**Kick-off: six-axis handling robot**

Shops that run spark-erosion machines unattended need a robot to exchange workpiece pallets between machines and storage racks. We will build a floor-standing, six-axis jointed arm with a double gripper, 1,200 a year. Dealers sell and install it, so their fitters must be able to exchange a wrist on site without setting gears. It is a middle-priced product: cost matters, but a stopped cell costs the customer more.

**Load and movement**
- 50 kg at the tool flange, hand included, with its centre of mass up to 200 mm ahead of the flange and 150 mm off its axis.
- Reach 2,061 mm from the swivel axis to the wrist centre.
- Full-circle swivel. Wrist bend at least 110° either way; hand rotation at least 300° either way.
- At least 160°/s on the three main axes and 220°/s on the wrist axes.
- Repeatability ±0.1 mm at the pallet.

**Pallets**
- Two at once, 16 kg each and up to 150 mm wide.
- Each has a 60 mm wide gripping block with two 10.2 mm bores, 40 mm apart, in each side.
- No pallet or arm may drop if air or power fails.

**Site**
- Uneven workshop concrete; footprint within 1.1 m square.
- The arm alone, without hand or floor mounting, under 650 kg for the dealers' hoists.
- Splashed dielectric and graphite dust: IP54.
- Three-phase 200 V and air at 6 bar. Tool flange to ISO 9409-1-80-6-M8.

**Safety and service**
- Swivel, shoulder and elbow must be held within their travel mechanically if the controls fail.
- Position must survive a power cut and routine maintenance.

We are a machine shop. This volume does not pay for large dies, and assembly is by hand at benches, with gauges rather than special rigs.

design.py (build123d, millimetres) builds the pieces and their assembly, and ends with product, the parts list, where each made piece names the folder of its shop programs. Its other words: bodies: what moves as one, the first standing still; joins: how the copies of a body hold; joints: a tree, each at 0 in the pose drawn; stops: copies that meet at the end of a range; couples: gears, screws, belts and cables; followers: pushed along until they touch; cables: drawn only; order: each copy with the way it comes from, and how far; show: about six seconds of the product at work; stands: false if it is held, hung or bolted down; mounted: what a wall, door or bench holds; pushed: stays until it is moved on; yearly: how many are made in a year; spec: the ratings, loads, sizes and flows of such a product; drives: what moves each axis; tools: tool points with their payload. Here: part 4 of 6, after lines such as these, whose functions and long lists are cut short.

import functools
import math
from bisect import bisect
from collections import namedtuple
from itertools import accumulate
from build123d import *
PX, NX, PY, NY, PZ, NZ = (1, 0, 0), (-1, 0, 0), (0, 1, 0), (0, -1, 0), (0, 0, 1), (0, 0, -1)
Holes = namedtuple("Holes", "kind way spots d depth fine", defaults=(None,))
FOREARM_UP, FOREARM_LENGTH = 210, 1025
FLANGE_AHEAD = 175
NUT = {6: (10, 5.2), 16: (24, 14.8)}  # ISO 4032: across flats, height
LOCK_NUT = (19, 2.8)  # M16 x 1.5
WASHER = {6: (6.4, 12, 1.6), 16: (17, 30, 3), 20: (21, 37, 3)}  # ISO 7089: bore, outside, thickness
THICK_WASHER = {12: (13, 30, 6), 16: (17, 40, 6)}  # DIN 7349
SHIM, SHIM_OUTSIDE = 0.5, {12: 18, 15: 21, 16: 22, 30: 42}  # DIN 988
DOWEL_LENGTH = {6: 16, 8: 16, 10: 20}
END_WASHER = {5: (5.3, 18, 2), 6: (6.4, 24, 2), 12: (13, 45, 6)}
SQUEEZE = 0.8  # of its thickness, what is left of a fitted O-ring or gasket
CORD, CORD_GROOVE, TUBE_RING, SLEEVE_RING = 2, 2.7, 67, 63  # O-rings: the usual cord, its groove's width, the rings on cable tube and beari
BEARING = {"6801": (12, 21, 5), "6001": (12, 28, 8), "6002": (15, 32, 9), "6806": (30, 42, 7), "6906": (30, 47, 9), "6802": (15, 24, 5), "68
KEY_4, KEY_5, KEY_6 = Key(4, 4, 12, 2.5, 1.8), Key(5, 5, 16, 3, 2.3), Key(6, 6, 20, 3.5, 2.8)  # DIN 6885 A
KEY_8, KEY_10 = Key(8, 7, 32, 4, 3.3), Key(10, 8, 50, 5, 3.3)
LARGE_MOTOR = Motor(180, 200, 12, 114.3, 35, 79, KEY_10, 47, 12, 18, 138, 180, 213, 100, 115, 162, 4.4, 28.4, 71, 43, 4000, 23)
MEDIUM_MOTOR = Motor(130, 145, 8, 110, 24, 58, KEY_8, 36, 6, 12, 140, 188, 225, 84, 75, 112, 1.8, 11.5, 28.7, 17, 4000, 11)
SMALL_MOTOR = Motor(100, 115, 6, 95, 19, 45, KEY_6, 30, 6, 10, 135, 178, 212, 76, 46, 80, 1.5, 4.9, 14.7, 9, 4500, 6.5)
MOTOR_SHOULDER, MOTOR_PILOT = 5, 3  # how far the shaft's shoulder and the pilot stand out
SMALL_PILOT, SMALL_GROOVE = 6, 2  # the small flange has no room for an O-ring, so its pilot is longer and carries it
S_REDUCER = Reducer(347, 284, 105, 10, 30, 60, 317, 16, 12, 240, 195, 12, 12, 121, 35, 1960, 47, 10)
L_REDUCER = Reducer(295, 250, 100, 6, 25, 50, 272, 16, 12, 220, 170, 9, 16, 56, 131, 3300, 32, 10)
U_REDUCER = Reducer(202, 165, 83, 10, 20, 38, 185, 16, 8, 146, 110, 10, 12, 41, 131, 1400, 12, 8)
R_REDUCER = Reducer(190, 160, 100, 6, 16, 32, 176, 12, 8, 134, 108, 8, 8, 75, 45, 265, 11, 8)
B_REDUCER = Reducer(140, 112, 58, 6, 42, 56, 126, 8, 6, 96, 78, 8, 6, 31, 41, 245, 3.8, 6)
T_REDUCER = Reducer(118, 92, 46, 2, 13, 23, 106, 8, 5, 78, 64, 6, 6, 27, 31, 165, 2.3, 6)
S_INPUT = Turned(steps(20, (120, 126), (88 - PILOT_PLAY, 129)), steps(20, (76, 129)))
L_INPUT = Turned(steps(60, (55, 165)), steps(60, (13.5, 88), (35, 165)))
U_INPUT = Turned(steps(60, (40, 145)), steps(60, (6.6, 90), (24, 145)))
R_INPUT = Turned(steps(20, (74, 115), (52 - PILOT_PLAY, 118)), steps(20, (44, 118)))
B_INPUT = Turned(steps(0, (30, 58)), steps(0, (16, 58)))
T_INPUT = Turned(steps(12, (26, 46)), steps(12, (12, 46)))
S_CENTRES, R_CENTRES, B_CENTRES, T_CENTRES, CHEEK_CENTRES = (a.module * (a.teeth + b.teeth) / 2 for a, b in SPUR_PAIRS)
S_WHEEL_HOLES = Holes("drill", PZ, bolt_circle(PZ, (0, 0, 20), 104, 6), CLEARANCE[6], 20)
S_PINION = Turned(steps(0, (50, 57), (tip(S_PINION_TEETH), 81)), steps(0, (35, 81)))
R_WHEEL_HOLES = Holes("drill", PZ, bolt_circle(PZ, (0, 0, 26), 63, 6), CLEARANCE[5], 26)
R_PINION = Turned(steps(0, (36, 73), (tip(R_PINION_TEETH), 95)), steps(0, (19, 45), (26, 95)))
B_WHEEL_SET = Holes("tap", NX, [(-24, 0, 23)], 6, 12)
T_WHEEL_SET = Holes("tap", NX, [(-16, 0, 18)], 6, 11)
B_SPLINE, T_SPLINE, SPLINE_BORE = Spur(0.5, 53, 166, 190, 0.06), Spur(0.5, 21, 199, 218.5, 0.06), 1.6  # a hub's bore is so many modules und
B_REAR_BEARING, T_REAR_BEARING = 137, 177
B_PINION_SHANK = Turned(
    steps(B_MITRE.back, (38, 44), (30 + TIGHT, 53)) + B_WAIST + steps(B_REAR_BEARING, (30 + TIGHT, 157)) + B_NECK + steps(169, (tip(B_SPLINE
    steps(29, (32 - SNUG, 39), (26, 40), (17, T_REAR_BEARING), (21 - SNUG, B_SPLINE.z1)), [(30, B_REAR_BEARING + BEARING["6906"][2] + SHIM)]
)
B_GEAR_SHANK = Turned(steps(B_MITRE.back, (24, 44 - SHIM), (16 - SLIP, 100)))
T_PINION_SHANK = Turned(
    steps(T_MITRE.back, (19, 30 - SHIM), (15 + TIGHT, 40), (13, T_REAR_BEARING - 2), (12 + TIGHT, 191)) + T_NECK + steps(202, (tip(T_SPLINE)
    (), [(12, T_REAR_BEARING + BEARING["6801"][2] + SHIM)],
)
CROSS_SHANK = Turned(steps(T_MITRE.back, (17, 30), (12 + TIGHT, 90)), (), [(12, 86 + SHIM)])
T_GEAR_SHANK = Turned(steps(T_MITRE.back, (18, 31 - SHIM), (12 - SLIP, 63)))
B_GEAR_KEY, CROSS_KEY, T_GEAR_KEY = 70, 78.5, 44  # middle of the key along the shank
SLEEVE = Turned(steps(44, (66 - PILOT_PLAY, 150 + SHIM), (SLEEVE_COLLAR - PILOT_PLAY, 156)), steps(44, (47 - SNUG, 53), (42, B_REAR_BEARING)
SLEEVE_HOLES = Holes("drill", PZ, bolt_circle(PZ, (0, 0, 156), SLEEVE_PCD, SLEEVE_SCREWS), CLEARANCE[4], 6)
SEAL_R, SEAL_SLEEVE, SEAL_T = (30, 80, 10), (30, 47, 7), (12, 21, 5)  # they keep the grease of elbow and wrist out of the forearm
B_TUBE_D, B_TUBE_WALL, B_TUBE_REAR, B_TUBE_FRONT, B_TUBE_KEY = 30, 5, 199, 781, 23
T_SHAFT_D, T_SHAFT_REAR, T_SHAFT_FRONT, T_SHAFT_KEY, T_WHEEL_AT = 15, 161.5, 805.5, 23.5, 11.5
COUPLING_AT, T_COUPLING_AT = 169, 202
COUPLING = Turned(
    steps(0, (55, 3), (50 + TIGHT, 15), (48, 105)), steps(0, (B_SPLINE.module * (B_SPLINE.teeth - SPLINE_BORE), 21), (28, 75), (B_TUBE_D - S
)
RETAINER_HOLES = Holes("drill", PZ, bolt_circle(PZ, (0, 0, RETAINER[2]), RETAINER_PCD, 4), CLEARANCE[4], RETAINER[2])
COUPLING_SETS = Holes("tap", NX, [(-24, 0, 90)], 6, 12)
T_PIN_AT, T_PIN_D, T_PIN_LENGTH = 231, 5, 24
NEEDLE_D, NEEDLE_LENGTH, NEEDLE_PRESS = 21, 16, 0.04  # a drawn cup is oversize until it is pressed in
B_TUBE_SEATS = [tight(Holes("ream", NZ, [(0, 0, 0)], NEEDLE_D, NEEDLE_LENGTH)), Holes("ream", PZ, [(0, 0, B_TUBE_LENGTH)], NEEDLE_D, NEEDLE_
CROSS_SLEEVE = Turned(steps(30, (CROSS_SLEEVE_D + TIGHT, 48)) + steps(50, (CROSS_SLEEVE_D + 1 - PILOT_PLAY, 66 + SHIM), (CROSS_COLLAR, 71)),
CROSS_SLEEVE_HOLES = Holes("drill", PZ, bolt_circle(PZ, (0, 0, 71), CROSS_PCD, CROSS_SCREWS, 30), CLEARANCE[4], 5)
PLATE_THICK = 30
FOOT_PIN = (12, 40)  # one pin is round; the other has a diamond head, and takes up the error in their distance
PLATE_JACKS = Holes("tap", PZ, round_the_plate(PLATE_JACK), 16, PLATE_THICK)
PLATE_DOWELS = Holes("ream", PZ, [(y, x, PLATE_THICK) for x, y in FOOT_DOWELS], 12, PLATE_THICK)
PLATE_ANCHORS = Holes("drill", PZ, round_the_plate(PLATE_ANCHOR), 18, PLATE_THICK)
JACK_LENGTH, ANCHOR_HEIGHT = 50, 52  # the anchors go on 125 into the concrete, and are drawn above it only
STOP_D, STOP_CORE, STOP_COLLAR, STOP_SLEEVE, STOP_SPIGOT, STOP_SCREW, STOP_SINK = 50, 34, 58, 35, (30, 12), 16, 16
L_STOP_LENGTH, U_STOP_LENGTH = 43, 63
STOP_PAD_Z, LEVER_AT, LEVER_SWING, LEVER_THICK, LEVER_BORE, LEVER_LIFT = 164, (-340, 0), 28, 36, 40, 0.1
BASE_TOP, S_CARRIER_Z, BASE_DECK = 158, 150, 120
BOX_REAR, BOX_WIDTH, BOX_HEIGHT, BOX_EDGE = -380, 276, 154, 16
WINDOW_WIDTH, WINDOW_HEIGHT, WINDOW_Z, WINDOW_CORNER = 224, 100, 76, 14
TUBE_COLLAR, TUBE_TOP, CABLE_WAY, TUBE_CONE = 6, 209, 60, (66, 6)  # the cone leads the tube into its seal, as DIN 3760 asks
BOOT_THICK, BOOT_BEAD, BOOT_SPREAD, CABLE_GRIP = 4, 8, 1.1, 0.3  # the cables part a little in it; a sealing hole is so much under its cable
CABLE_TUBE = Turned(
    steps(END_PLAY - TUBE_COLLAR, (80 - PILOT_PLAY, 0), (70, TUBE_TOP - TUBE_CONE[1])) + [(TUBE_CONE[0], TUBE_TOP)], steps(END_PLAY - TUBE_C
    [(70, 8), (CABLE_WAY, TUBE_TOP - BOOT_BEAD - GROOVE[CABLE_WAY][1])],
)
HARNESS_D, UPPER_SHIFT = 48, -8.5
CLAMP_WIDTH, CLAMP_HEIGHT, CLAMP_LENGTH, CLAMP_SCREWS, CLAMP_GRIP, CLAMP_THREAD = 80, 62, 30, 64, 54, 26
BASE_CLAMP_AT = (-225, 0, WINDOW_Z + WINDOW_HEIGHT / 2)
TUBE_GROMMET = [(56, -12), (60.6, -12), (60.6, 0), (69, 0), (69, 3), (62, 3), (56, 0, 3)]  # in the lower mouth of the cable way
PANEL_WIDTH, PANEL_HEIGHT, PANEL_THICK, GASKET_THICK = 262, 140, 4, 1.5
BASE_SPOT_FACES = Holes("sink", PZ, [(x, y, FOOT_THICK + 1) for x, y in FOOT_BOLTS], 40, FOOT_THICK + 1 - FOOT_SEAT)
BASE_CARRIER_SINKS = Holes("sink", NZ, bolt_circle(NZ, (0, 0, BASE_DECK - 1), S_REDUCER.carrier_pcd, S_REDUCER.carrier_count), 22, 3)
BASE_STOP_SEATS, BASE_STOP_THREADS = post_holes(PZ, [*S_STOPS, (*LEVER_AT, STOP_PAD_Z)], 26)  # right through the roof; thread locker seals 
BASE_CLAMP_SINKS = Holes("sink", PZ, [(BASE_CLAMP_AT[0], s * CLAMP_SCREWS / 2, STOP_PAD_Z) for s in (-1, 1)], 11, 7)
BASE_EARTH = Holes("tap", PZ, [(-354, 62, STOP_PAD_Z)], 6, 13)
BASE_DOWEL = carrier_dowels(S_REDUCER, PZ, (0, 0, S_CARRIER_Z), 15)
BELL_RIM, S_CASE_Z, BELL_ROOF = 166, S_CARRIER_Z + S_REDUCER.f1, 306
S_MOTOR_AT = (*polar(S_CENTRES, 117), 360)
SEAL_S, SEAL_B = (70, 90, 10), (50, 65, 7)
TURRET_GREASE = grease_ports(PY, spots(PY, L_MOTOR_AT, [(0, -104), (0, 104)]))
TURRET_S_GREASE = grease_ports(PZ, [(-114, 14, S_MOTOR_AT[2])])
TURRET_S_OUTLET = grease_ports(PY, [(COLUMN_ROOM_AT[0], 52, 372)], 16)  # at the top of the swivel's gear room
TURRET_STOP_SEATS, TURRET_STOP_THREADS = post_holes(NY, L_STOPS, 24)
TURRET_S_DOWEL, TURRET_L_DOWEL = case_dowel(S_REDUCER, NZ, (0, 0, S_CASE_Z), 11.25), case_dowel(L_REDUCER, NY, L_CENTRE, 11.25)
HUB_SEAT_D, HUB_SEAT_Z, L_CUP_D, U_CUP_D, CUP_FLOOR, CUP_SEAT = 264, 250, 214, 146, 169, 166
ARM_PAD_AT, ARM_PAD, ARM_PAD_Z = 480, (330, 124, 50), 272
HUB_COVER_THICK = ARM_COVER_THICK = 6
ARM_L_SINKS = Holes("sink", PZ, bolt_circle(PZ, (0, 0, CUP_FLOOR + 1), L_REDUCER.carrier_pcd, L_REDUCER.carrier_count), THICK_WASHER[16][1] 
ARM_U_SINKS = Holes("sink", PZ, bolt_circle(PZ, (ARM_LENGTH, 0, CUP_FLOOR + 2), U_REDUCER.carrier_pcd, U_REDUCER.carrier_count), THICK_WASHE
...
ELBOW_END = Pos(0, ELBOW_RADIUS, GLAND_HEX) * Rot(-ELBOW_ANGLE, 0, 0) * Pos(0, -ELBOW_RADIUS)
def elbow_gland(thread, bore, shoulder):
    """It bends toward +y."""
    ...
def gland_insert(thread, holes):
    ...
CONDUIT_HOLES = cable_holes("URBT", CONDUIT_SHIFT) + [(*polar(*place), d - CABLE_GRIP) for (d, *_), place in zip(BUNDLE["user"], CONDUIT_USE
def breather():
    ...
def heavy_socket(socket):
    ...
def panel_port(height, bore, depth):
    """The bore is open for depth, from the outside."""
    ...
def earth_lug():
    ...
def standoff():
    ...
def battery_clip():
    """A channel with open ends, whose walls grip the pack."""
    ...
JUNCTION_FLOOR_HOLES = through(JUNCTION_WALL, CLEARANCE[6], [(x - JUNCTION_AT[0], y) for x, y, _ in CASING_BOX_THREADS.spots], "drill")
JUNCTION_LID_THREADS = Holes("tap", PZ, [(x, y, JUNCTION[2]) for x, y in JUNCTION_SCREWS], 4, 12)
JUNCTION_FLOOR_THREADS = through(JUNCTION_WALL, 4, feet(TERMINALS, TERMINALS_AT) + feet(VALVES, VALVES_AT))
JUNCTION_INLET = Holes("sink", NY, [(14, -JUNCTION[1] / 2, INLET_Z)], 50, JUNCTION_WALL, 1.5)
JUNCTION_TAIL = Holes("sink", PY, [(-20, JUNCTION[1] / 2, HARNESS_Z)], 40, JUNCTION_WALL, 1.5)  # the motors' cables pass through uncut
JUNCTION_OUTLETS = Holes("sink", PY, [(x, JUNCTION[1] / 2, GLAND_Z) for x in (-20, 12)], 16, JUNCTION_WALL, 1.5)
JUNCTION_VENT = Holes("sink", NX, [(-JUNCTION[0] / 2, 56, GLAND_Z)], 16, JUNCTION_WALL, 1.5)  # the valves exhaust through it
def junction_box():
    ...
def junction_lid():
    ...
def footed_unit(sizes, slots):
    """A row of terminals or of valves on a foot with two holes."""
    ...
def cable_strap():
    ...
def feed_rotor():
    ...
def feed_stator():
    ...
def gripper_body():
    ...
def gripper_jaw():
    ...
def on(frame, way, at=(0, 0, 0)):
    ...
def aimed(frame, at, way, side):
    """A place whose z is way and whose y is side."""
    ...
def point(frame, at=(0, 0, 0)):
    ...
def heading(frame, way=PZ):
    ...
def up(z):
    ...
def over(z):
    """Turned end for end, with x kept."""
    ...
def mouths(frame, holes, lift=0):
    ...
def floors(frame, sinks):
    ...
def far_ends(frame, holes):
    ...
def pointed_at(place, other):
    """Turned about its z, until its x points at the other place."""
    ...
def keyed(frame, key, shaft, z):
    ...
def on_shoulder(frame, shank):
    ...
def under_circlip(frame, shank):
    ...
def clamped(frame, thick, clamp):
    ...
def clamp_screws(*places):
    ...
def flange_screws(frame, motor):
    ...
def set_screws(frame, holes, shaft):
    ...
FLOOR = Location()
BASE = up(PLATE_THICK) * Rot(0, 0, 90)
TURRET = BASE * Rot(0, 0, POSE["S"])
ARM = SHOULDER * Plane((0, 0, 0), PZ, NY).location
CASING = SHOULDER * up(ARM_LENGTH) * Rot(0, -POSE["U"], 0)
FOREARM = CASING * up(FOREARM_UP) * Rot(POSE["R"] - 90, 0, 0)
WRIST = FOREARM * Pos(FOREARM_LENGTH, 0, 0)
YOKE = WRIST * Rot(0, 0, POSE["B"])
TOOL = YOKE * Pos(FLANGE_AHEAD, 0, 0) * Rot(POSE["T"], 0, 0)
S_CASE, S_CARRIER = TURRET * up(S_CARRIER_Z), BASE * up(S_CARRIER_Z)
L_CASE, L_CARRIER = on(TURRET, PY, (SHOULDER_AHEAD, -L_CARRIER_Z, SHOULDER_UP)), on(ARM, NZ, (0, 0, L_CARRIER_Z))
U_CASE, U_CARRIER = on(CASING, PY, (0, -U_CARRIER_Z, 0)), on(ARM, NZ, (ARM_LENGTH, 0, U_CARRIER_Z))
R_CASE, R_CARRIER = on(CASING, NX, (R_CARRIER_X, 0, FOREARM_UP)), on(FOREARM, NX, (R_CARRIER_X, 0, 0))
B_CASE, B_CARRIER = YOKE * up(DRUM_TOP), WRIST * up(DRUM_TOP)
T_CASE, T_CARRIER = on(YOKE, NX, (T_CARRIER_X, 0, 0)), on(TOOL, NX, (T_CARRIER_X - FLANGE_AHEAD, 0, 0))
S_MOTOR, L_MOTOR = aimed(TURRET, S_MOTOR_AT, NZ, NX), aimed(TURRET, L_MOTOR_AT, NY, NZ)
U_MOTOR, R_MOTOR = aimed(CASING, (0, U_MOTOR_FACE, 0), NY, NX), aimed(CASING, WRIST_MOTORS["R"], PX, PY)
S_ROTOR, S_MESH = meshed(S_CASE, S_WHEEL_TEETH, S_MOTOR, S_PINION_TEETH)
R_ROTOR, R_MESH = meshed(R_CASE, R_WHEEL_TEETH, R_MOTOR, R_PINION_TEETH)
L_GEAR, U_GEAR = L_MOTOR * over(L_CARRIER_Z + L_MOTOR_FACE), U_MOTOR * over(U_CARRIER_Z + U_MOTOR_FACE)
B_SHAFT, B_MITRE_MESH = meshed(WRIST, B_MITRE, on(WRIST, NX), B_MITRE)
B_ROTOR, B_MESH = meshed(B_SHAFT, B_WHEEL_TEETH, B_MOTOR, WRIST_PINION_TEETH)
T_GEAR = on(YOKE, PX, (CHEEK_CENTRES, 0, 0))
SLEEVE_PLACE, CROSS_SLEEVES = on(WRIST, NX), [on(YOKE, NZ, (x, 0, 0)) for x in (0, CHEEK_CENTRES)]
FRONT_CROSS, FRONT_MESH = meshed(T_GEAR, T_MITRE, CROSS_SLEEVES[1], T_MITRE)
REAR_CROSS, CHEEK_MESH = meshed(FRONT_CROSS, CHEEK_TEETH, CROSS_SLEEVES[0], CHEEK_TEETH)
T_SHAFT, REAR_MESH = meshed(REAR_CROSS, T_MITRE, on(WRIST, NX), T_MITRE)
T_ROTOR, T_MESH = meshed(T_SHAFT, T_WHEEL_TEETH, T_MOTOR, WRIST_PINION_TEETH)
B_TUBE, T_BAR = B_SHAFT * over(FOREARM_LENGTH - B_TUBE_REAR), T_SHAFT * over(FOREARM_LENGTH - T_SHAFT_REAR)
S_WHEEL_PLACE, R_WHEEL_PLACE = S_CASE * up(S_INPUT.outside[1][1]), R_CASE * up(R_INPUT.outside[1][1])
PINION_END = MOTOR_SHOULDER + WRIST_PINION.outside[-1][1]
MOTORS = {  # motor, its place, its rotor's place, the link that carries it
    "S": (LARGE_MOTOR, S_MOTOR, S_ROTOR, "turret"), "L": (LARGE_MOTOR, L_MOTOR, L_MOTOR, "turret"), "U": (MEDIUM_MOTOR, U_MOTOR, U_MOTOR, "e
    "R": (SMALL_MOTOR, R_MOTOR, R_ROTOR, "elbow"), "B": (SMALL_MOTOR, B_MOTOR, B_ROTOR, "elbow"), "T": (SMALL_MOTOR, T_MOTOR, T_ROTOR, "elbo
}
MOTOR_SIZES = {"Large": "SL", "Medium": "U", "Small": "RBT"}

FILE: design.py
REDUCERS = {  # reducer, its case's place; the bodies of case, carrier and input
    "Swivel": (S_REDUCER, S_CASE, "turret", "base", "S wheel"), "Shoulder": (L_REDUCER, L_CASE, "turret", "lower arm", "L rotor"),
    "Elbow": (U_REDUCER, U_CASE, "elbow", "lower arm", "U rotor"), "Roll": (R_REDUCER, R_CASE, "elbow", "forearm", "R wheel"),
    "Bend": (B_REDUCER, B_CASE, "yoke", "forearm", "B gear"), "Twist": (T_REDUCER, T_CASE, "yoke", "flange", "T gear"),
}

TUBE = on(FOREARM, PX, (FOREARM_ROOT, 0, 0))
RETAINER_PLACE = TUBE * up(FOREARM_FLOOR)
GREASE_COVER, SIDE_COVER = YOKE * up(YOKE_TOP), on(YOKE, NZ, (0, 0, YOKE_BOTTOM))
FLANGE, FEED, STAY_PLACE = on(TOOL, PX, (T_CARRIER_X - FLANGE_AHEAD, 0, 0)), on(TOOL, PX), SIDE_COVER * up(SIDE_COVER_HEIGHT)
STATOR, ADAPTER_PLACE, BEAM = on(YOKE, PX, (FLANGE_AHEAD, 0, 0)), FEED * up(FEED_LENGTH), TOOL * Pos(FEED_LENGTH + ADAPTER_LENGTH, 0, 0)
BEAM_COVER_PLACE = BEAM * Pos(*BEAM_COVER_AT, BEAM_THICK / 2)
GRIPPERS = [on(BEAM, NZ, (x, y, -BEAM_THICK / 2)) for x, y in GRIPPER_AT]
JAWS = [gripper * Rot(0, 0, turn) * Pos(0, JAW_AT, GRIPPER[2] + JAW_PROUD) for gripper in GRIPPERS for turn in (0, 180)]
GASKET = aimed(BASE, (BOX_REAR, 0, WINDOW_Z), NX, PZ)
PANEL = GASKET * up(SQUEEZE * GASKET_THICK)
HATCH_GASKET = PANEL * Pos(*HATCH_AT, PANEL_THICK)
HATCH = HATCH_GASKET * up(SQUEEZE * HATCH_GASKET_THICK)
BOARD, BATTERY = HATCH * over(-STANDOFF), HATCH * over(0)
EARTH_OUTSIDE, EARTH_INSIDE = PANEL * Pos(*EARTH_STUD, PANEL_THICK), PANEL * Pos(*EARTH_STUD) * Rot(0, 180, 0)
EARTH_LUGS = [EARTH_INSIDE, EARTH_OUTSIDE * Rot(0, 0, 45), mouths(BASE, BASE_EARTH)[0] * Rot(0, 0, 45)]
BOOT = S_CASE * up(TUBE_TOP)
BRACKET_PLACE, HUB_COVER, ARM_COVER_PLACE = TURRET * up(S_MOTOR_AT[2]), ARM * up(HUB_SEAT_Z), ARM * Pos(ARM_PAD_AT, 0, ARM_PAD_Z)
OUTRIGGER, JUNCTION_PLACE = CASING * Pos(*SIDE_PAD_AT[:2], OUTRIGGER_Z), CASING * Pos(*JUNCTION_AT)
BASE_CLAMP, HARNESS_CLAMP = BASE * Pos(*BASE_CLAMP_AT) * over(0), clamped(BRACKET_PLACE, BRACKET_THICK, BRACKET_HARNESS)
CONDUIT_CLAMPS = [
    *(clamped(BRACKET_PLACE, BRACKET_THICK, clamp) for clamp in BRACKET_CONDUIT),
    clamped(ARM_COVER_PLACE, ARM_COVER_THICK, ARM_CONDUIT), clamped(OUTRIGGER, OUTRIGGER_THICK, OUTRIGGER_CLAMP),
]
PROTECTORS = [  # rings on the conduit, where it sweeps over the arm and past the outrigger
    (ARM, (57, -65, 300), (1, -0.1, 0.05)), (ARM, (241, -54, 307), (1, 0.15, 0)), (CASING, (156, -323, 228), (1, 0, 0.14)),
]
L_POSTS, U_POSTS, (*S_POSTS, PIVOT_PLACE) = mouths(TURRET, TURRET_STOP_SEATS), mouths(CASING, CASING_STOP_SEATS), mouths(BASE, BASE_STOP_SEATS)
LEVER_PLACE = PIVOT_PLACE * up(LEVER_LIFT)
STOP_TOPS = [place * up(length) for places, length in ((L_POSTS, L_STOP_LENGTH), (U_POSTS, U_STOP_LENGTH), ([*S_POSTS, PIVOT_PLACE], L_STOP_LENGTH)) for place in places]
STOP_HEADS = [top * up(-STOP_SINK) for top in STOP_TOPS]
# Dowels clock each link to its reducers, the wrist to the forearm and the gripper to the flange. At the carriers of bend and twist a round one also shares the peak torque with the screws
DOWEL_FACES = {  # face: the piece that its dowels are pressed into, their diameter and places
    face: (piece, round(holes[0].d), [place for hole in holes for place in mouths(frame, hole)]) for face, piece, frame, *holes in (
        ("Swivel carrier", "Base-1", BASE, BASE_DOWEL), ("Swivel case", "Turret-1", TURRET, TURRET_S_DOWEL),
        ("Shoulder case", "Turret-1", TURRET, TURRET_L_DOWEL), ("Shoulder carrier", "Lower arm-1", ARM, ARM_L_DOWEL),
        ("Elbow carrier", "Lower arm-1", ARM, ARM_U_DOWEL), ("Elbow case", "Elbow housing-1", CASING, CASING_U_DOWEL),
        ("Roll case", "Elbow housing-1", CASING, CASING_R_DOWEL), ("Roll carrier", "Forearm-1", TUBE, FOREARM_R_DOWEL), ("Wrist", "Forearm-1", TUBE, *FOREARM_DOWELS),
        ("Bend carrier", "Wrist base-1", WRIST, WRIST_B_DOWELS), ("Bend case", "Wrist yoke-1", YOKE, YOKE_B_DOWEL), ("Twist case", "Wrist yoke-1", YOKE, YOKE_T_DOWEL),
        ("Tool feed-through", "Feed-through rotor-1", FEED, ADAPTER_DOWEL), ("Tool adapter", "Tool adapter-1", ADAPTER_PLACE, ADAPTER_DOWEL), ("Beam", "Tool adapter-1", ADAPTER_PLACE, ADAPTER_BEAM_DOWELS),
    )
} | {"Twist carrier": ("Tool flange-1", T_REDUCER.dowel, [place for hole in TOOL_T_DOWELS for place in far_ends(FLANGE, hole)])}
FOOT_PINS = mouths(FLOOR, PLATE_DOWELS, -FOOT_PIN[1] / 2)
# A lone dowel has a diamond head, its lands square to the radius of the pilot; so has the second of a pair, its lands square to the line from the first
PILOTS = {joint: place for joint, (_, place, *_) in REDUCERS.items()} | {"Tool": FEED}
ROUND_PINS = [(face, place) for face, (*_, places) in DOWEL_FACES.items() for place in places[:-1]]
DIAMOND_PINS = [(face, pointed_at(places[-1], places[0] if len(places) > 1 else PILOTS[face.split()[0]])) for face, (*_, places) in DOWEL_FACES.items()]
DOWEL_KINDS = {"Large dowel": (10, DIAMOND_PINS), "Medium dowel": (8, DIAMOND_PINS), "Small dowel": (6, ROUND_PINS), "Small diamond pin": (6, DIAMOND_PINS), "Tool dowel": (8, ROUND_PINS)}
DOWELS = {name: [(face, place) for face, place in pins if DOWEL_FACES[face][1] == d] for name, (d, pins) in DOWEL_KINDS.items()}
SHIMS = {  # shaft: places with their bodies
    30: [(under_circlip(B_SHAFT, B_PINION_SHANK), "B shaft")], 16: [(on_shoulder(WRIST, B_GEAR_SHANK), "B gear")], 15: [(on_shoulder(T_SHAFT, T_PINION_SHANK), "T shaft")],
    12: [
        (under_circlip(REAR_CROSS, CROSS_SHANK), "rear cross shaft"), (under_circlip(FRONT_CROSS, CROSS_SHANK), "front cross shaft"),
        (on_shoulder(T_GEAR, T_GEAR_SHANK), "T gear"), (under_circlip(T_SHAFT, T_PINION_SHANK), "T shaft"),
    ],
}
# Inlet and outlet of each gear room: shoulder, elbow, roll, wrist, swivel. In the wrist the grease passes the open bearings of the cross shafts:
# the rear one's to the bend's outlet in the cover, the front one's to the twist's outlet in the yoke. These two plugs are opened in turn.
NIPPLES, PLUGS = zip(
    mouths(TURRET, TURRET_GREASE), mouths(CASING, CASING_U_GREASE), mouths(CASING, CASING_R_GREASE) + mouths(CASING, CASING_R_OUTLET),
    mouths(SIDE_COVER, SIDE_COVER_GREASE) + mouths(GREASE_COVER, TOP_COVER_PLUG), mouths(TURRET, TURRET_S_GREASE) + mouths(TURRET, TURRET_S_OUTLET),
)
PLUGS = [*PLUGS, *mouths(YOKE, YOKE_OUTLET)]
WASHERS = {  # name: body, sizes, places; the thick ones spread the screws' load on the aluminium
    "Foot washer": ("base", WASHER[20], floors(BASE, BASE_SPOT_FACES)), "Anchor washer": ("base", WASHER[16], mouths(FLOOR, PLATE_ANCHORS)),
    "Earth washer": ("base", WASHER[6], [EARTH_OUTSIDE * up(EARTH_LUG[1])]),
    "Shoulder washer": ("lower arm", THICK_WASHER[16], floors(ARM, ARM_L_SINKS)), "Elbow washer": ("lower arm", THICK_WASHER[12], floors(ARM, ARM_U_SINKS)),
}
ON_WASHER = {name: [place * up(sizes[2]) for place in places] for name, (_, sizes, places) in WASHERS.items()}
END_WASHERS = {  # screw, places
    "Swivel pinion washer": (12, [S_ROTOR * up(MOTOR_SHOULDER + S_PINION.outside[-1][1])]),
    "End washer": (6, [R_ROTOR * up(MOTOR_SHOULDER + R_PINION.inside[1][1]), B_ROTOR * up(PINION_END), T_ROTOR * up(PINION_END), B_CARRIER * up(B_REDUCER.length)]),
    "Twist gear washer": (5, [T_GEAR * up(T_CARRIER_X - CHEEK_CENTRES - T_INPUT.outside[0][1])]),
}
S_END, (R_END, B_END, T_END, B_GEAR_END), T_GEAR_END = ([place * up(END_WASHER[d][2]) for place in places] for d, places in END_WASHERS.values())
BEARINGS = {  # name: places, with the bodies of the outer and the inner ring
    "6002": [(B_SHAFT * up(30), "B shaft", "T shaft")],
    "6801": [(B_SHAFT * up(T_REAR_BEARING), "B shaft", "T shaft")],
    "6001": [(place * up(z), "yoke", shaft) for place, shaft in zip(CROSS_SLEEVES, ("rear cross shaft", "front cross shaft")) for z in (30, 63)],
    "6906": [(SLEEVE_PLACE * up(z), "forearm", "B shaft") for z in (44, B_REAR_BEARING)],
    "6806": [(R_WHEEL_PLACE * up(19), "R wheel", "B shaft")],
    "6802": [(on(CASING, PX, (GEAR_FLOOR - BEARING["6802"][2], 0, FOREARM_UP)), "elbow", "T shaft")],
    "6810": [(WRIST * up(DRUM_BOTTOM + SEAL_B[2]), "forearm", "yoke"), (B_SHAFT * up(FRONT_BEARING_AT), "forearm", "B shaft")],
}
KEYS = {  # name: key, places with their bodies
    "Key 10x8": (KEY_10, [(keyed(MOTORS[a][2], KEY_10, 35, LARGE_MOTOR.key_at), f"{a} rotor") for a in "SL"]),
    "Key 8x7": (KEY_8, [(keyed(U_MOTOR, KEY_8, 24, MEDIUM_MOTOR.key_at), "U rotor")]),
    "Key 6x6": (KEY_6, [*((keyed(MOTORS[a][2], KEY_6, 19, SMALL_MOTOR.key_at), f"{a} rotor") for a in "RBT"), (keyed(B_TUBE, KEY_6, B_TUBE_D, B_TUBE_KEY), "B shaft")]),
    "Key 5x5": (KEY_5, [(keyed(WRIST, KEY_5, 16, B_GEAR_KEY), "B gear"), (keyed(T_BAR, KEY_5, T_SHAFT_D, T_SHAFT_KEY), "T shaft")]),
    "Key 4x4": (KEY_4, [(keyed(REAR_CROSS, KEY_4, 12, CROSS_KEY), "rear cross shaft"), (keyed(FRONT_CROSS, KEY_4, 12, CROSS_KEY), "front cross shaft"), (keyed(T_GEAR, KEY_4, 12, T_GEAR_KEY), "T gear")]),
}
CAP, BUTTON, HEX, GRUB = "ISO4762", "ISO7380", "ISO4017", "ISO4026"
# Cap screws are class 12.9. Screws and set screws go in with thread locker, and the metal faces that shut a gear room with liquid gasket; neither is listed as a join
SCREWS = {  # name: body, standard, thread, length, places
    "Levelling bolt": ("base", HEX, 16, JACK_LENGTH, mouths(FLOOR, PLATE_JACKS, JACK_LENGTH - PLATE_THICK)),
    "Foot bolt": ("base", HEX, 20, 55, ON_WASHER["Foot washer"]),
    "Swivel carrier screw": ("base", CAP, 12, 50, floors(BASE, BASE_CARRIER_SINKS)),
    "Connector plate screw": ("base", CAP, 6, 16, mouths(PANEL, PANEL_HOLES)),
    "Socket screw": ("base", CAP, 4, 8, mouths(PANEL, PANEL_SOCKET_THREADS, SOCKET_FOOT)),
    "Earth stud": ("base", CAP, 6, 20, [EARTH_INSIDE * up(EARTH_LUG[1])]),
    "Earth screw": ("base", CAP, 6, 12, mouths(BASE, BASE_EARTH, EARTH_LUG[1])),
    "Base clamp screw": ("base", CAP, 6, 80, floors(BASE, BASE_CLAMP_SINKS)),
    "Swivel stop screw": ("base", CAP, STOP_SCREW, 65, STOP_HEADS[4:]),
    "Board screw": ("base", CAP, 3, 6, [BOARD * Pos(x, y, BOARD_THICK) for x, y in four((0, 0), BOARD_HOLES)]),
    "Battery screw": ("base", CAP, 3, 6, [place * up(CLIP_FOOT) for place in far_ends(HATCH, HATCH_BATTERY_THREADS)]),
    "Hatch screw": ("base", CAP, 4, 10, mouths(HATCH, HATCH_HOLES)),
    "Swivel case screw": ("turret", CAP, 12, 50, mouths(S_CASE, case_holes(S_REDUCER, 0))),
    "Swivel wheel screw": ("S wheel", CAP, 6, 30, mouths(S_WHEEL_PLACE, S_WHEEL_HOLES)),
    "Swivel pinion screw": ("S rotor", CAP, 12, 35, S_END),
    "Swivel motor screw": ("turret", CAP, 12, 35, flange_screws(S_MOTOR, LARGE_MOTOR)),
    "Shoulder case screw": ("turret", CAP, 12, 45, mouths(L_CASE, case_holes(L_REDUCER, 0))),
    "Shoulder motor screw": ("turret", CAP, 12, 35, flange_screws(L_MOTOR, LARGE_MOTOR)),
    "Shoulder gear screw": ("L rotor", CAP, 12, 50, [L_GEAR * over(L_INPUT.outside[0][1])]),
    "Shoulder stop screw": ("turret", CAP, STOP_SCREW, 60, STOP_HEADS[:2]),
    "Bracket screw": ("turret", CAP, 10, 25, mouths(BRACKET_PLACE, BRACKET_HOLES)),
    "Turret clamp screw": ("turret", CAP, 6, 60, clamp_screws(HARNESS_CLAMP, *CONDUIT_CLAMPS[:2])),
    "Shoulder carrier screw": ("lower arm", CAP, 16, 75, ON_WASHER["Shoulder washer"]),
    "Elbow carrier screw": ("lower arm", CAP, 12, 65, ON_WASHER["Elbow washer"]),
    "Hub cover screw": ("lower arm", BUTTON, 6, 16, mouths(HUB_COVER, HUB_COVER_HOLES)),
    "Arm cover screw": ("lower arm", BUTTON, 6, 16, mouths(ARM_COVER_PLACE, ARM_COVER_HOLES)),
    "Arm clamp screw": ("lower arm", CAP, 6, 60, clamp_screws(CONDUIT_CLAMPS[2])),
    "Elbow case screw": ("elbow", CAP, 8, 35, mouths(U_CASE, case_holes(U_REDUCER, 0))),
    "Elbow motor screw": ("elbow", CAP, 8, 25, flange_screws(U_MOTOR, MEDIUM_MOTOR)),
    "Elbow gear screw": ("U rotor", CAP, 6, 45, [U_GEAR * over(U_INPUT.outside[0][1])]),
    "Elbow stop screw": ("elbow", CAP, STOP_SCREW, 90, STOP_HEADS[2:4]),
    "Roll case screw": ("elbow", CAP, 8, 30, mouths(R_CASE, case_holes(R_REDUCER, 15))),

    "Wrist motor screw": ("elbow", CAP, 6, 20, mouths(CASING, CASING_OUTER_THREADS, SMALL_MOTOR.flange)),
    "Inner motor screw": ("elbow", CAP, 6, 20, mouths(CASING, CASING_INNER_THREADS, SMALL_MOTOR.flange)),
    "Outrigger screw": ("elbow", CAP, 8, 20, mouths(CASING, CASING_SIDE_THREADS, OUTRIGGER_THICK)),
    "Outrigger clamp screw": ("elbow", CAP, 6, 60, clamp_screws(CONDUIT_CLAMPS[3])),
    "Box screw": ("elbow", CAP, 6, 16, mouths(JUNCTION_PLACE, JUNCTION_FLOOR_HOLES)),
    "Box fitting screw": ("elbow", CAP, 4, 8, mouths(JUNCTION_PLACE, JUNCTION_FLOOR_THREADS, UNIT_FOOT)),
    "Lid screw": ("elbow", CAP, 4, 16, mouths(JUNCTION_PLACE, JUNCTION_LID_THREADS, JUNCTION_LID - 4)),
    "Roll wheel screw": ("R wheel", CAP, 5, 35, mouths(R_WHEEL_PLACE, R_WHEEL_HOLES)),
    "Roll pinion screw": ("R rotor", CAP, 6, 20, [R_END]),
    "Bend pinion screw": ("B rotor", CAP, 6, 35, [B_END]),
    "Twist pinion screw": ("T rotor", CAP, 6, 35, [T_END]),
    "Roll carrier screw": ("forearm", CAP, 8, 80, far_ends(R_CARRIER, carrier_holes(R_REDUCER, 22.5))),
    "Wrist screw": ("forearm", CAP, 6, 25, far_ends(WRIST, WRIST_FLANGE_HOLES)),
    "Sleeve screw": ("forearm", BUTTON, 4, 12, mouths(SLEEVE_PLACE, SLEEVE_HOLES)),
    "Retainer screw": ("forearm", BUTTON, 4, 12, mouths(RETAINER_PLACE, RETAINER_HOLES)),
    "Bend carrier screw": ("forearm", CAP, 6, 60, far_ends(B_CARRIER, carrier_holes(B_REDUCER, 22.5))),
    "Coupling set screw": ("B shaft", GRUB, 6, 8, set_screws(B_SHAFT * up(COUPLING_AT), COUPLING_SETS, B_TUBE_D)),
    "Bend wheel set screw": ("B shaft", GRUB, 6, 8, set_screws(B_TUBE, B_WHEEL_SET, B_TUBE_D)),
    "Twist wheel set screw": ("T shaft", GRUB, 6, 8, set_screws(T_BAR * up(T_WHEEL_AT), T_WHEEL_SET, T_SHAFT_D)),
    "Bend gear screw": ("B gear", CAP, 6, 16, [B_GEAR_END]),
    "Twist gear screw": ("T gear", CAP, 5, 12, T_GEAR_END),
    "Bend case screw": ("yoke", CAP, 6, 30, floors(GREASE_COVER, TOP_COVER_SINKS)),
    "Cross sleeve screw": ("yoke", BUTTON, 4, 12, [mouth for place in CROSS_SLEEVES for mouth in mouths(place, CROSS_SLEEVE_HOLES)]),
    "Side cover screw": ("yoke", CAP, 5, 35, floors(SIDE_COVER, SIDE_COVER_SINKS)),
    "Twist case screw": ("yoke", CAP, 5, 20, mouths(T_CASE, case_holes(T_REDUCER, 22.5))),
    "Stay screw": ("yoke", CAP, 5, 14, mouths(STAY_PLACE, STAY_HOLES)),
    "Flange screw": ("flange", CAP, 6, 16, floors(FLANGE, TOOL_SINKS)),
    "Adapter screw": ("flange", CAP, 8, 80, floors(ADAPTER_PLACE, ADAPTER_SINKS)),
    "Beam screw": ("flange", CAP, 8, 80, floors(BEAM, BEAM_SINKS)),
    "Gripper screw": ("flange", CAP, 6, 50, floors(BEAM, BEAM_GRIPPER_SINKS)),
    "Beam cover screw": ("flange", BUTTON, 4, 10, mouths(BEAM_COVER_PLACE, BEAM_COVER_HOLES)),
    "Finger screw": (None, CAP, 6, 20, [place for jaw in JAWS for place in mouths(jaw, FINGER_HOLES)]),
}


def in_clamp(body_name, clamp):
    return [(body_name, clamp, (x, 0, CLAMP_HEIGHT / 2), PX) for x in (-CLAMP_LENGTH / 2 - 3, CLAMP_LENGTH / 2 + 3)]


def in_gland(hole, *lifts):
    """Stations on a gland's axis, so far outside the junction box's wall."""
    return [("elbow", JUNCTION_PLACE, Vector(hole.spots[0]) + Vector(hole.way) * lift, PY) for lift in lifts]


def across(run, side):
    """The planes across a bundle at its stations. Its angles count from side at the last, and it is carried back from there without twist."""
    planes, side, ahead = [], Vector(heading(run[-1][1], side)), Vector(heading(run[-1][1], run[-1][3]))
    side -= ahead * side.dot(ahead)
    for body_name, frame, at, way in run[::-1]:
        way = Vector(heading(frame, way))
        side, ahead = side - (way + ahead) * (side.dot(way) / (1 + way.dot(ahead))), way
        planes.append((body_name, Plane(point(frame, tuple(at)), side, way).location))
    return planes[::-1]


# Stations of the harness: body, frame, point and direction.
INLET_ELBOW = aimed(JUNCTION_PLACE, JUNCTION_INLET.spots[0], NY, Vector(PX).rotate(Axis.Y, ELBOW_DIP))
IN_BOOT = ("turret", BOOT, (0, 0, BOOT_THICK), PZ)
BASE_RUN = [
    *in_clamp("base", BASE_CLAMP), ("base", BASE, (-74, 0, 46), PX), ("base", BASE, (0, 0, 120), PZ),
    IN_BOOT, ("turret", TURRET, (-20, -1, 410), (-1, 0, 1)), ("turret", TURRET, (-68, -5, 429), (-1, -0.1, 0)),
    ("turret", TURRET, (-110, -11, 413), (-1, -0.15, -0.7)), *in_clamp("turret", HARNESS_CLAMP),
]
# Between its clamps the conduit is free, and its loops hang in the plane of the arm: 800 long over the shoulder and 920 over the elbow, which is enough for both whole ranges.
# At their ends it bends to a radius of 120 at the shoulder and 90 at the elbow: nine diameters of the thickest cable in it.
CONDUIT_HOSE = [
    ("turret", TURRET, (-243, -56, 399), (-0.45, -1, 0)), *in_clamp("turret", CONDUIT_CLAMPS[0]), *in_clamp("turret", CONDUIT_CLAMPS[1]),
    ("turret", TURRET, (58, -289, 424), (1, -0.05, 0.4)), *(("lower arm", *place) for place in PROTECTORS[:2]), *in_clamp("lower arm", CONDUIT_CLAMPS[2]),
    ("lower arm", ARM, (606, -52, 310), (1, -0.9, 0)), ("lower arm", ARM, (700, -208, 318), (1, -1, 0.05)),
    ("elbow", CASING, (177, -323, -123), (-0.1, 0, 1)), ("elbow", CASING, (80, -321, 29), (-0.6, 0, 1)), ("elbow", CASING, (56, -321, 117), (0.1, 0, 1)), ("elbow", *PROTECTORS[2]),
    *in_clamp("elbow", CONDUIT_CLAMPS[3]), ("elbow", CASING, (322, -288, 252), (0.7, 0.57, 0.42)), ("elbow", CASING, (369, -206, 314), (0.05, 0.78, 0.62)),
    *(("elbow", INLET_ELBOW * ELBOW_END, (0, 0, z), NZ) for z in (24, 2)),
]
CONDUIT_RUN = CONDUIT_HOSE + in_gland(JUNCTION_INLET, GLAND_HEX, -GLAND_THREAD)
TAIL_RUN = [*in_gland(JUNCTION_TAIL, -GLAND_THREAD, 2, 24), ("elbow", CASING, (262, 174, 370), (-1, 1, -0.4)), ("elbow", CASING, (205, 196, 350), (-1, 0.1, -0.45))]
BASE_WAY, UPPER_WAY = across(BASE_RUN, NY), across(CONDUIT_RUN + TAIL_RUN, NZ)
CONDUIT_WAY, TAIL_WAY, BOOT_STATION = UPPER_WAY[: len(CONDUIT_RUN)], UPPER_WAY[len(CONDUIT_RUN) :], BASE_RUN.index(IN_BOOT)


def screws(name):
    _, standard, d, length, places = SCREWS[name]
    return [place * screw(standard, d, length) for place in places]


def motor_parts(size, shape, rotor=False):
    return [MOTORS[axis][2 if rotor else 1] * shape(MOTORS[axis][0]) for axis in MOTOR_SIZES[size]]


def motor_seals(size):
    pilot = MOTORS[MOTOR_SIZES[size][0]][0].pilot
    z, bore = (SMALL_GROOVE + CORD_GROOVE / 2, pilot - 2 * SQUEEZE * CORD) if size == "Small" else (-0.5, pilot + 3.6)
    return [MOTORS[axis][1] * up(z) * o_ring(bore, CORD) for axis in MOTOR_SIZES[size]]


def main_bearings(joint):
    reducer, place = REDUCERS[joint][:2]
    return [place * up(z) * main_bearing(reducer) for z in race(reducer)[2]]


def reducer_seal(joint):
    reducer, place = REDUCERS[joint][:2]
    return place * up(seal_groove(reducer)) * o_ring(reducer.body - 2 * SQUEEZE * CORD, CORD)


def rings(name, outer):
    return [place * bearing_ring(name, outer) for place, _, _ in BEARINGS[name]]


def keys(name):
    key, places = KEYS[name]
    return [place * parallel_key(key) for place, _ in places]


def washers(name):
    _, sizes, places = WASHERS[name]
    return [place * ring(*sizes) for place in places]


def shims(d):
    return [place * ring(d + 0.1, SHIM_OUTSIDE[d], SHIM) for place, _ in SHIMS[d]]


def dowels(name):
    d, pins = DOWEL_KINDS[name]
    pin = (diamond_pin if pins is DIAMOND_PINS else dowel)(d, DOWEL_LENGTH[d])
    return [place * up(-DOWEL_LENGTH[d] / 2) * pin for _, place in DOWELS[name]]


def dowelled(face, frame):
    """The holes for a face's dowels in the part of a reducer that stands at frame."""
    _, d, places = DOWEL_FACES[face]
    places = [frame.inverse() * place for place in places]
    return Holes("ream", tuple(heading(places[0], NZ)), [tuple(point(place)) for place in places], d, DOWEL_LENGTH[d] / 2 + 1)


def end_washers(name):
    d, places = END_WASHERS[name]
    return [place * ring(*END_WASHER[d]) for place in places]


if __name__ == "__main__":
    pinion, cheek_gear, cross_shaft, cross_sleeve, finger = make_wrist_pinion(), make_cheek_gear(), make_cross_shaft(), make_cross_sleeve(), make_finger()
    short_stop = make_shoulder_stop()
    assembly = Compound(children=[
        FLOOR * make_floor_plate(),  # Floor plate-1
        BASE * make_base(),  # Base-1
        S_CARRIER * make_cable_tube(),  # Cable tube-1
        TURRET * make_turret(),  # Turret-1
        ARM * make_lower_arm(),  # Lower arm-1
        CASING * make_elbow_housing(),  # Elbow housing-1
        TUBE * make_forearm(),  # Forearm-1
        WRIST * make_wrist_base(),  # Wrist base-1
        YOKE * make_wrist_yoke(),  # Wrist yoke-1
        GREASE_COVER * make_grease_cover(),  # Grease cover-1
        SIDE_COVER * make_side_cover(),  # Side cover-1
        FLANGE * make_tool_flange(),  # Tool flange-1
        *[place * short_stop for place in S_POSTS],  # Swivel stop
        PIVOT_PLACE * make_stop_pivot(),  # Stop pivot-1
        LEVER_PLACE * make_stop_lever(),  # Stop lever-1
        *[place * short_stop for place in L_POSTS],  # Shoulder stop
        *[place * make_elbow_stop() for place in U_POSTS],  # Elbow stop
        # gears and shafts
        S_WHEEL_PLACE * make_swivel_wheel(),  # Swivel wheel-1
        S_ROTOR * up(MOTOR_SHOULDER) * make_swivel_pinion(),  # Swivel pinion-1
        R_WHEEL_PLACE * make_roll_wheel(),  # Roll wheel-1
        R_ROTOR * up(MOTOR_SHOULDER) * make_roll_pinion(),  # Roll pinion-1
        B_ROTOR * up(MOTOR_SHOULDER) * pinion,  # Wrist pinion-1
        T_ROTOR * over(PINION_END) * pinion,  # Wrist pinion-2
        B_TUBE * make_bend_wheel(),  # Bend wheel-1
        B_TUBE * make_bend_tube(),  # Bend tube-1
        B_SHAFT * up(COUPLING_AT) * make_coupling(),  # Coupling-1
        B_SHAFT * make_bend_pinion(),  # Bend pinion-1
        WRIST * make_bend_gear(),  # Bend gear-1
        T_BAR * up(T_WHEEL_AT) * make_twist_wheel(),  # Twist wheel-1
        T_BAR * make_twist_shaft(),  # Twist shaft-1
        T_SHAFT * up(T_COUPLING_AT) * make_twist_coupling(),  # Twist coupling-1
        T_SHAFT * make_twist_pinion(),  # Twist pinion-1
        *[place * cross_shaft for place in (REAR_CROSS, FRONT_CROSS)],  # Cross shaft
        *[place * up(CROSS_SLEEVE.outside[-1][1]) * cheek_gear for place in (REAR_CROSS, FRONT_CROSS)],  # Cheek gear
        T_GEAR * make_twist_gear(),  # Twist gear-1
        SLEEVE_PLACE * make_bearing_sleeve(),  # Bearing sleeve-1
        *[place * cross_sleeve for place in CROSS_SLEEVES],  # Cross sleeve
        on_shoulder(SLEEVE_PLACE, SLEEVE) * up(-SHIM) * make_sleeve_shim(),  # Sleeve shim-1
        *[place * up(-YOKE_BOTTOM) * make_cross_shim() for place in CROSS_SLEEVES],  # Cross shim
        RETAINER_PLACE * make_bearing_retainer(),  # Bearing retainer-1
        # sheet, rubber, board and gripper
        GASKET * make_plate_gasket(),  # Plate gasket-1
        PANEL * make_connector_plate(),  # Connector plate-1
        HATCH_GASKET * make_hatch_gasket(),  # Hatch gasket-1
        HATCH * make_battery_hatch(),  # Battery hatch-1
        BASE_WAY[BOOT_STATION][1] * up(-BOOT_THICK) * make_tube_boot(),  # Tube boot-1
        BOARD * make_battery_board(),  # Battery board-1
        BRACKET_PLACE * make_turret_bracket(),  # Turret bracket-1
        HUB_COVER * make_hub_cover(),  # Hub cover-1
        ARM_COVER_PLACE * make_arm_cover(),  # Arm cover-1
        OUTRIGGER * make_outrigger(),  # Outrigger-1
        ADAPTER_PLACE * make_tool_adapter(),  # Tool adapter-1
        BEAM * make_gripper_beam(),  # Gripper beam-1
        BEAM_COVER_PLACE * make_beam_cover(),  # Beam cover-1
        STAY_PLACE * make_torque_stay(),  # Torque stay-1
        *[place * finger for place in JAWS],  # Finger
        # servo motors
        *motor_parts("Large", motor_frame),  # Large motor frame
        *motor_parts("Large", motor_stator),  # Large motor stator
        *motor_parts("Large", motor_rotor, rotor=True),  # Large motor rotor
        *motor_parts("Large", motor_brake),  # Large motor brake
        *motor_parts("Large", motor_encoder),  # Large motor encoder
        *motor_seals("Large"),  # Large motor O-ring
        *motor_parts("Medium", motor_frame),  # Medium motor frame
        *motor_parts("Medium", motor_stator),  # Medium motor stator
        *motor_parts("Medium", motor_rotor, rotor=True),  # Medium motor rotor
        *motor_parts("Medium", motor_brake),  # Medium motor brake
        *motor_parts("Medium", motor_encoder),  # Medium motor encoder
        *motor_seals("Medium"),  # Medium motor O-ring
        *motor_parts("Small", motor_frame),  # Small motor frame
        *motor_parts("Small", motor_stator),  # Small motor stator
        *motor_parts("Small", motor_rotor, rotor=True),  # Small motor rotor
        *motor_parts("Small", motor_brake),  # Small motor brake
        *motor_parts("Small", motor_encoder),  # Small motor encoder
        *motor_seals("Small"),  # Small motor O-ring
        # reducers
        S_CASE * reducer_case(S_REDUCER, dowelled("Swivel case", S_CASE)),  # Swivel reducer case-1
        S_CARRIER * reducer_carrier(S_REDUCER, dowelled("Swivel carrier", S_CARRIER)),  # Swivel reducer carrier-1
        S_CASE * reducer_input(S_INPUT, threads=S_INPUT_THREADS),  # Swivel reducer input-1
        *main_bearings("Swivel"),  # Swivel reducer main bearing
        reducer_seal("Swivel"),  # Swivel reducer O-ring-1
        L_CASE * reducer_case(L_REDUCER, dowelled("Shoulder case", L_CASE)),  # Shoulder reducer case-1
        L_CARRIER * reducer_carrier(L_REDUCER, dowelled("Shoulder carrier", L_CARRIER)),  # Shoulder reducer carrier-1
        L_GEAR * reducer_input(L_INPUT, KEY_10),  # Shoulder reducer input-1
        *main_bearings("Shoulder"),  # Shoulder reducer main bearing
        reducer_seal("Shoulder"),  # Shoulder reducer O-ring-1
        U_CASE * reducer_case(U_REDUCER, dowelled("Elbow case", U_CASE)),  # Elbow reducer case-1
        U_CARRIER * reducer_carrier(U_REDUCER, dowelled("Elbow carrier", U_CARRIER)),  # Elbow reducer carrier-1
        U_GEAR * reducer_input(U_INPUT, KEY_8),  # Elbow reducer input-1
        *main_bearings("Elbow"),  # Elbow reducer main bearing
        reducer_seal("Elbow"),  # Elbow reducer O-ring-1
        R_CASE * reducer_case(R_REDUCER, dowelled("Roll case", R_CASE), 15),  # Roll reducer case-1
        R_CARRIER * reducer_carrier(R_REDUCER, dowelled("Roll carrier", R_CARRIER), 22.5),  # Roll reducer carrier-1
        R_CASE * reducer_input(R_INPUT, threads=R_INPUT_THREADS),  # Roll reducer input-1
        *main_bearings("Roll"),  # Roll reducer main bearing
        reducer_seal("Roll"),  # Roll reducer O-ring-1
        B_CASE * reducer_case(B_REDUCER, dowelled("Bend case", B_CASE), 22.5),  # Bend reducer case-1
        B_CARRIER * reducer_carrier(B_REDUCER, dowelled("Bend carrier", B_CARRIER), 22.5),  # Bend reducer carrier-1
        B_CARRIER * reducer_input(B_INPUT, KEY_5),  # Bend reducer input-1
        *main_bearings("Bend"),  # Bend reducer main bearing
        reducer_seal("Bend"),  # Bend reducer O-ring-1
        T_CASE * reducer_case(T_REDUCER, dowelled("Twist case", T_CASE), 22.5),  # Twist reducer case-1
        T_CARRIER * reducer_carrier(T_REDUCER, dowelled("Twist carrier", T_CARRIER), 15),  # Twist reducer carrier-1

        T_GEAR * over(T_CARRIER_X - CHEEK_CENTRES) * reducer_input(T_INPUT, KEY_4),  # Twist reducer input-1
        *main_bearings("Twist"),  # Twist reducer main bearing
        reducer_seal("Twist"),  # Twist reducer O-ring-1
        # bearings, seals and keys
        *rings("6002", outer=True),  # Bearing 6002 outer ring
        *rings("6002", outer=False),  # Bearing 6002 inner ring
        *rings("6801", outer=True),  # Bearing 6801 outer ring
        *rings("6801", outer=False),  # Bearing 6801 inner ring
        *rings("6001", outer=True),  # Bearing 6001 outer ring
        *rings("6001", outer=False),  # Bearing 6001 inner ring
        *rings("6906", outer=True),  # Bearing 6906 outer ring
        *rings("6906", outer=False),  # Bearing 6906 inner ring
        *rings("6806", outer=True),  # Bearing 6806 outer ring
        *rings("6806", outer=False),  # Bearing 6806 inner ring
        *rings("6802", outer=True),  # Bearing 6802 outer ring
        *rings("6802", outer=False),  # Bearing 6802 inner ring
        *rings("6810", outer=True),  # Bearing 6810 outer ring
        *rings("6810", outer=False),  # Bearing 6810 inner ring
        *[place * ring(T_SHAFT_D + 0.04, NEEDLE_D + NEEDLE_PRESS, NEEDLE_LENGTH) for seat in B_TUBE_SEATS for place in floors(B_TUBE, seat)],  # Needle bearing
        TURRET * over(BELL_ROOF + SEAL_S[2]) * lip_seal(*SEAL_S),  # Tube seal-1
        WRIST * up(DRUM_BOTTOM) * lip_seal(*SEAL_B),  # Trunnion seal-1
        floors(TUBE, FOREARM_SEAL_SEAT)[0] * lip_seal(*SEAL_R),  # Roll seal-1
        SLEEVE_PLACE * over(SLEEVE.inside[-1][1]) * lip_seal(*SEAL_SLEEVE),  # Sleeve seal-1
        B_SHAFT * over(B_SPLINE.z1) * lip_seal(*SEAL_T),  # Twist seal-1
        SLEEVE_PLACE * up(SLEEVE.grooves[0][1] + CORD_GROOVE / 2) * o_ring(SLEEVE_RING, CORD),  # Sleeve O-ring-1
        S_CARRIER * up(CABLE_TUBE.grooves[0][1] + CORD_GROOVE / 2) * o_ring(TUBE_RING, CORD),  # Tube O-ring-1
        GREASE_COVER * up(TOP_COVER_SEAT + SQUEEZE * TOP_RING[1] / 2) * o_ring(*TOP_RING),  # Grease cover O-ring-1
        SIDE_COVER * up(SQUEEZE * CORD / 2) * side_cover_ring(),  # Side cover O-ring-1
        *keys("Key 10x8"),  # Key 10x8
        *keys("Key 8x7"),  # Key 8x7
        *keys("Key 6x6"),  # Key 6x6
        *keys("Key 5x5"),  # Key 5x5
        *keys("Key 4x4"),  # Key 4x4
        B_SHAFT * up(B_PINION_SHANK.grooves[0][1]) * circlip(30),  # Large circlip-1
        B_SHAFT * up(COUPLING_AT + COUPLING.grooves[0][1]) * circlip(50),  # Coupling circlip-1
        *[place * up(shank.grooves[0][1]) * circlip(12) for place, shank in ((T_SHAFT, T_PINION_SHANK), (REAR_CROSS, CROSS_SHANK), (FRONT_CROSS, CROSS_SHANK))],  # Small circlip
        on(T_SHAFT, PX, (-T_PIN_LENGTH / 2, 0, T_PIN_AT)) * dowel(T_PIN_D, T_PIN_LENGTH),  # Twist pin-1
        *shims(30),  # Shim 30
        *shims(16),  # Shim 16
        *shims(15),  # Shim 15
        *shims(12),  # Shim 12
        *dowels("Large dowel"),  # Large dowel
        *dowels("Medium dowel"),  # Medium dowel
        *dowels("Small dowel"),  # Small dowel
        *dowels("Small diamond pin"),  # Small diamond pin
        FOOT_PINS[0] * dowel(*FOOT_PIN),  # Base dowel-1
        FOOT_PINS[1] * diamond_pin(*FOOT_PIN),  # Base diamond pin-1
        *dowels("Tool dowel"),  # Tool dowel
        *[place * dowel(*FINGER_PIN[:2]) for jaw in JAWS for place in floors(jaw, FINGER_PIN_HOLES)],  # Finger pin
        *[place * up(-PLATE_THICK) * dowel(16, ANCHOR_HEIGHT) for place in mouths(FLOOR, PLATE_ANCHORS)],  # Floor anchor
        *[place * nut(16, *NUT[16]) for place in ON_WASHER["Anchor washer"]],  # Anchor nut
        *[place * nut(16, *NUT[16]) for place in mouths(FLOOR, PLATE_JACKS)],  # Levelling nut
        *washers("Anchor washer"),  # Anchor washer
        *washers("Foot washer"),  # Foot washer
        *washers("Shoulder washer"),  # Shoulder washer
        *washers("Elbow washer"),  # Elbow washer
        *end_washers("Swivel pinion washer"),  # Swivel pinion washer
        *end_washers("End washer"),  # End washer
        *end_washers("Twist gear washer"),  # Twist gear washer
        *[place * over(0) * ring(STOP_CORE - 1, STOP_D, STOP_SLEEVE) for place in STOP_TOPS[:2] + STOP_TOPS[4:6]],  # Stop sleeve
        *[place * over(0) * ring(STOP_CORE - 1, STOP_D, STOP_SLEEVE) for place in STOP_TOPS[2:4]],  # Black stop sleeve
        *[place * grease_nipple() for place in NIPPLES],  # Grease nipple
        *[place * screw_plug() for place in PLUGS],  # Grease plug
        # electrics, cable parts and grippers
        PANEL * Pos(*SOCKETS[0].at, PANEL_THICK) * heavy_socket(SOCKETS[0]),  # Power socket-1
        PANEL * Pos(*SOCKETS[1].at, PANEL_THICK) * heavy_socket(SOCKETS[1]),  # Encoder socket-1
        PANEL * Pos(*USER_SOCKET, PANEL_THICK) * panel_port(8, 12, 9),  # User socket-1
        PANEL * Pos(*AIR_INLET, PANEL_THICK) * panel_port(AIR_INLET_HEIGHT, AIR_BORE, AIR_INLET_HEIGHT + PORT_BACK),  # Air inlet-1
        *[place * nut(PORT_THREAD, *LOCK_NUT) for place in far_ends(PANEL, PANEL_PORTS)],  # Port nut
        *[place * earth_lug() for place in EARTH_LUGS],  # Earth lug
        *washers("Earth washer"),  # Earth washer
        ON_WASHER["Earth washer"][0] * nut(6, *NUT[6]),  # Earth nut-1
        *[place * standoff() for place in far_ends(HATCH, HATCH_BOARD_THREADS)],  # Standoff
        BATTERY * battery_clip(),  # Battery clip-1
        BATTERY * up(CLIP_FOOT) * block(BATTERY_SIZE, 4),  # Battery pack-1
        BASE * over(BASE_DECK) * revolved(TUBE_GROMMET, closed=True),  # Tube grommet-1
        BASE_CLAMP * cable_clamp(HARNESS_D, hanging=True),  # Base clamp-1
        HARNESS_CLAMP * cable_clamp(HARNESS_D),  # Harness clamp-1
        *[place * cable_clamp(CONDUIT_D) for place in CONDUIT_CLAMPS],  # Conduit clamp
        *[frame * Plane(at, z_dir=way).location * protector() for frame, at, way in PROTECTORS],  # Conduit protector
        JUNCTION_PLACE * junction_box(),  # Junction box-1
        JUNCTION_PLACE * up(JUNCTION[2]) * junction_lid(),  # Junction lid-1
        JUNCTION_PLACE * Pos(*TERMINALS_AT, JUNCTION_WALL) * footed_unit(TERMINALS, 12),  # Terminal block-1
        JUNCTION_PLACE * Pos(*VALVES_AT, JUNCTION_WALL) * footed_unit(VALVES, 2),  # Valve block-1
        INLET_ELBOW * elbow_gland(JUNCTION_INLET.d, CONDUIT_D, CONDUIT_WALL),  # Conduit gland-1
        CONDUIT_WAY[-1][1] * up(-INSERT_THICK) * gland_insert(JUNCTION_INLET.d, CONDUIT_HOLES),  # Conduit insert-1
        TAIL_WAY[0][1] * gland_insert(JUNCTION_TAIL.d, cable_holes("URBT")),  # Tail insert-1
        *[place * gland(JUNCTION_TAIL.d, TAIL_D, CONDUIT_WALL) for place in mouths(JUNCTION_PLACE, JUNCTION_TAIL)],  # Tail gland
        *[place * gland(JUNCTION_OUTLETS.d, LEAD_D) for place in mouths(JUNCTION_PLACE, JUNCTION_OUTLETS)],  # Lead gland
        *[place * breather() for place in mouths(JUNCTION_PLACE, JUNCTION_VENT)],  # Breather
        *[TUBE * up(z) * cable_strap() for z in STRAPS],  # Cable strap
        FEED * feed_rotor(),  # Feed-through rotor-1
        STATOR * feed_stator(),  # Feed-through stator-1
        *[place * gripper_body() for place in GRIPPERS],  # Gripper
        *[place * gripper_jaw() for place in JAWS],  # Gripper jaw
        # screws
        *screws("Levelling bolt"),  # Levelling bolt
        *screws("Foot bolt"),  # Foot bolt
        *screws("Swivel carrier screw"),  # Swivel carrier screw
        *screws("Connector plate screw"),  # Connector plate screw
        *screws("Socket screw"),  # Socket screw
        *screws("Earth stud"),  # Earth stud
        *screws("Earth screw"),  # Earth screw
        *screws("Base clamp screw"),  # Base clamp screw
        *screws("Swivel stop screw"),  # Swivel stop screw
        *screws("Board screw"),  # Board screw
        *screws("Battery screw"),  # Battery screw
        *screws("Hatch screw"),  # Hatch screw
        *screws("Swivel case screw"),  # Swivel case screw
        *screws("Swivel wheel screw"),  # Swivel wheel screw
        *screws("Swivel pinion screw"),  # Swivel pinion screw
        *screws("Swivel motor screw"),  # Swivel motor screw
        *screws("Shoulder case screw"),  # Shoulder case screw
        *screws("Shoulder motor screw"),  # Shoulder motor screw
        *screws("Shoulder gear screw"),  # Shoulder gear screw
        *screws("Shoulder stop screw"),  # Shoulder stop screw
        *screws("Bracket screw"),  # Bracket screw
        *screws("Turret clamp screw"),  # Turret clamp screw
        *screws("Shoulder carrier screw"),  # Shoulder carrier screw
        *screws("Elbow carrier screw"),  # Elbow carrier screw
        *screws("Hub cover screw"),  # Hub cover screw
        *screws("Arm cover screw"),  # Arm cover screw
        *screws("Arm clamp screw"),  # Arm clamp screw
        *screws("Elbow case screw"),  # Elbow case screw
        *screws("Elbow motor screw"),  # Elbow motor screw
        *screws("Elbow gear screw"),  # Elbow gear screw
        *screws("Elbow stop screw"),  # Elbow stop screw
        *screws("Roll case screw"),  # Roll case screw
        *screws("Wrist motor screw"),  # Wrist motor screw
        *screws("Inner motor screw"),  # Inner motor screw
        *screws("Outrigger screw"),  # Outrigger screw
        *screws("Outrigger clamp screw"),  # Outrigger clamp screw
        *screws("Box screw"),  # Box screw
        *screws("Box fitting screw"),  # Box fitting screw
        *screws("Lid screw"),  # Lid screw
        *screws("Roll wheel screw"),  # Roll wheel screw
        *screws("Roll pinion screw"),  # Roll pinion screw
        *screws("Bend pinion screw"),  # Bend pinion screw
        *screws("Twist pinion screw"),  # Twist pinion screw
        *screws("Roll carrier screw"),  # Roll carrier screw
        *screws("Wrist screw"),  # Wrist screw
        *screws("Sleeve screw"),  # Sleeve screw
        *screws("Retainer screw"),  # Retainer screw
        *screws("Bend carrier screw"),  # Bend carrier screw
        *screws("Coupling set screw"),  # Coupling set screw
        *screws("Bend wheel set screw"),  # Bend wheel set screw
        *screws("Twist wheel set screw"),  # Twist wheel set screw
        *screws("Bend gear screw"),  # Bend gear screw
        *screws("Twist gear screw"),  # Twist gear screw
        *screws("Bend case screw"),  # Bend case screw
        *screws("Cross sleeve screw"),  # Cross sleeve screw
        *screws("Side cover screw"),  # Side cover screw
        *screws("Twist case screw"),  # Twist case screw
        *screws("Stay screw"),  # Stay screw
        *screws("Flange screw"),  # Flange screw
        *screws("Adapter screw"),  # Adapter screw
        *screws("Beam screw"),  # Beam screw
        *screws("Gripper screw"),  # Gripper screw
        *screws("Beam cover screw"),  # Beam cover screw
        *screws("Finger screw"),  # Finger screw
    ])


# ================================================================ the product's lists
def numbered(name, count):
    return [f"{name}-{k + 1}" for k in range(count)]


def each(name):
    return numbered(name, len(SCREWS[name][4]))


def motor_copy(axis, part):
    size = next(size for size, axes in MOTOR_SIZES.items() if axis in axes)
    return f"{size} motor {part}-{MOTOR_SIZES[size].index(axis) + 1}"


def motor_fixed(axis):
    return [motor_copy(axis, part) for part in ("frame", "stator", "brake", "encoder", "O-ring")]


def reducer_fixed(joint):
    return [f"{joint} reducer case-1", f"{joint} reducer O-ring-1", *numbered(f"{joint} reducer main bearing", 2)]
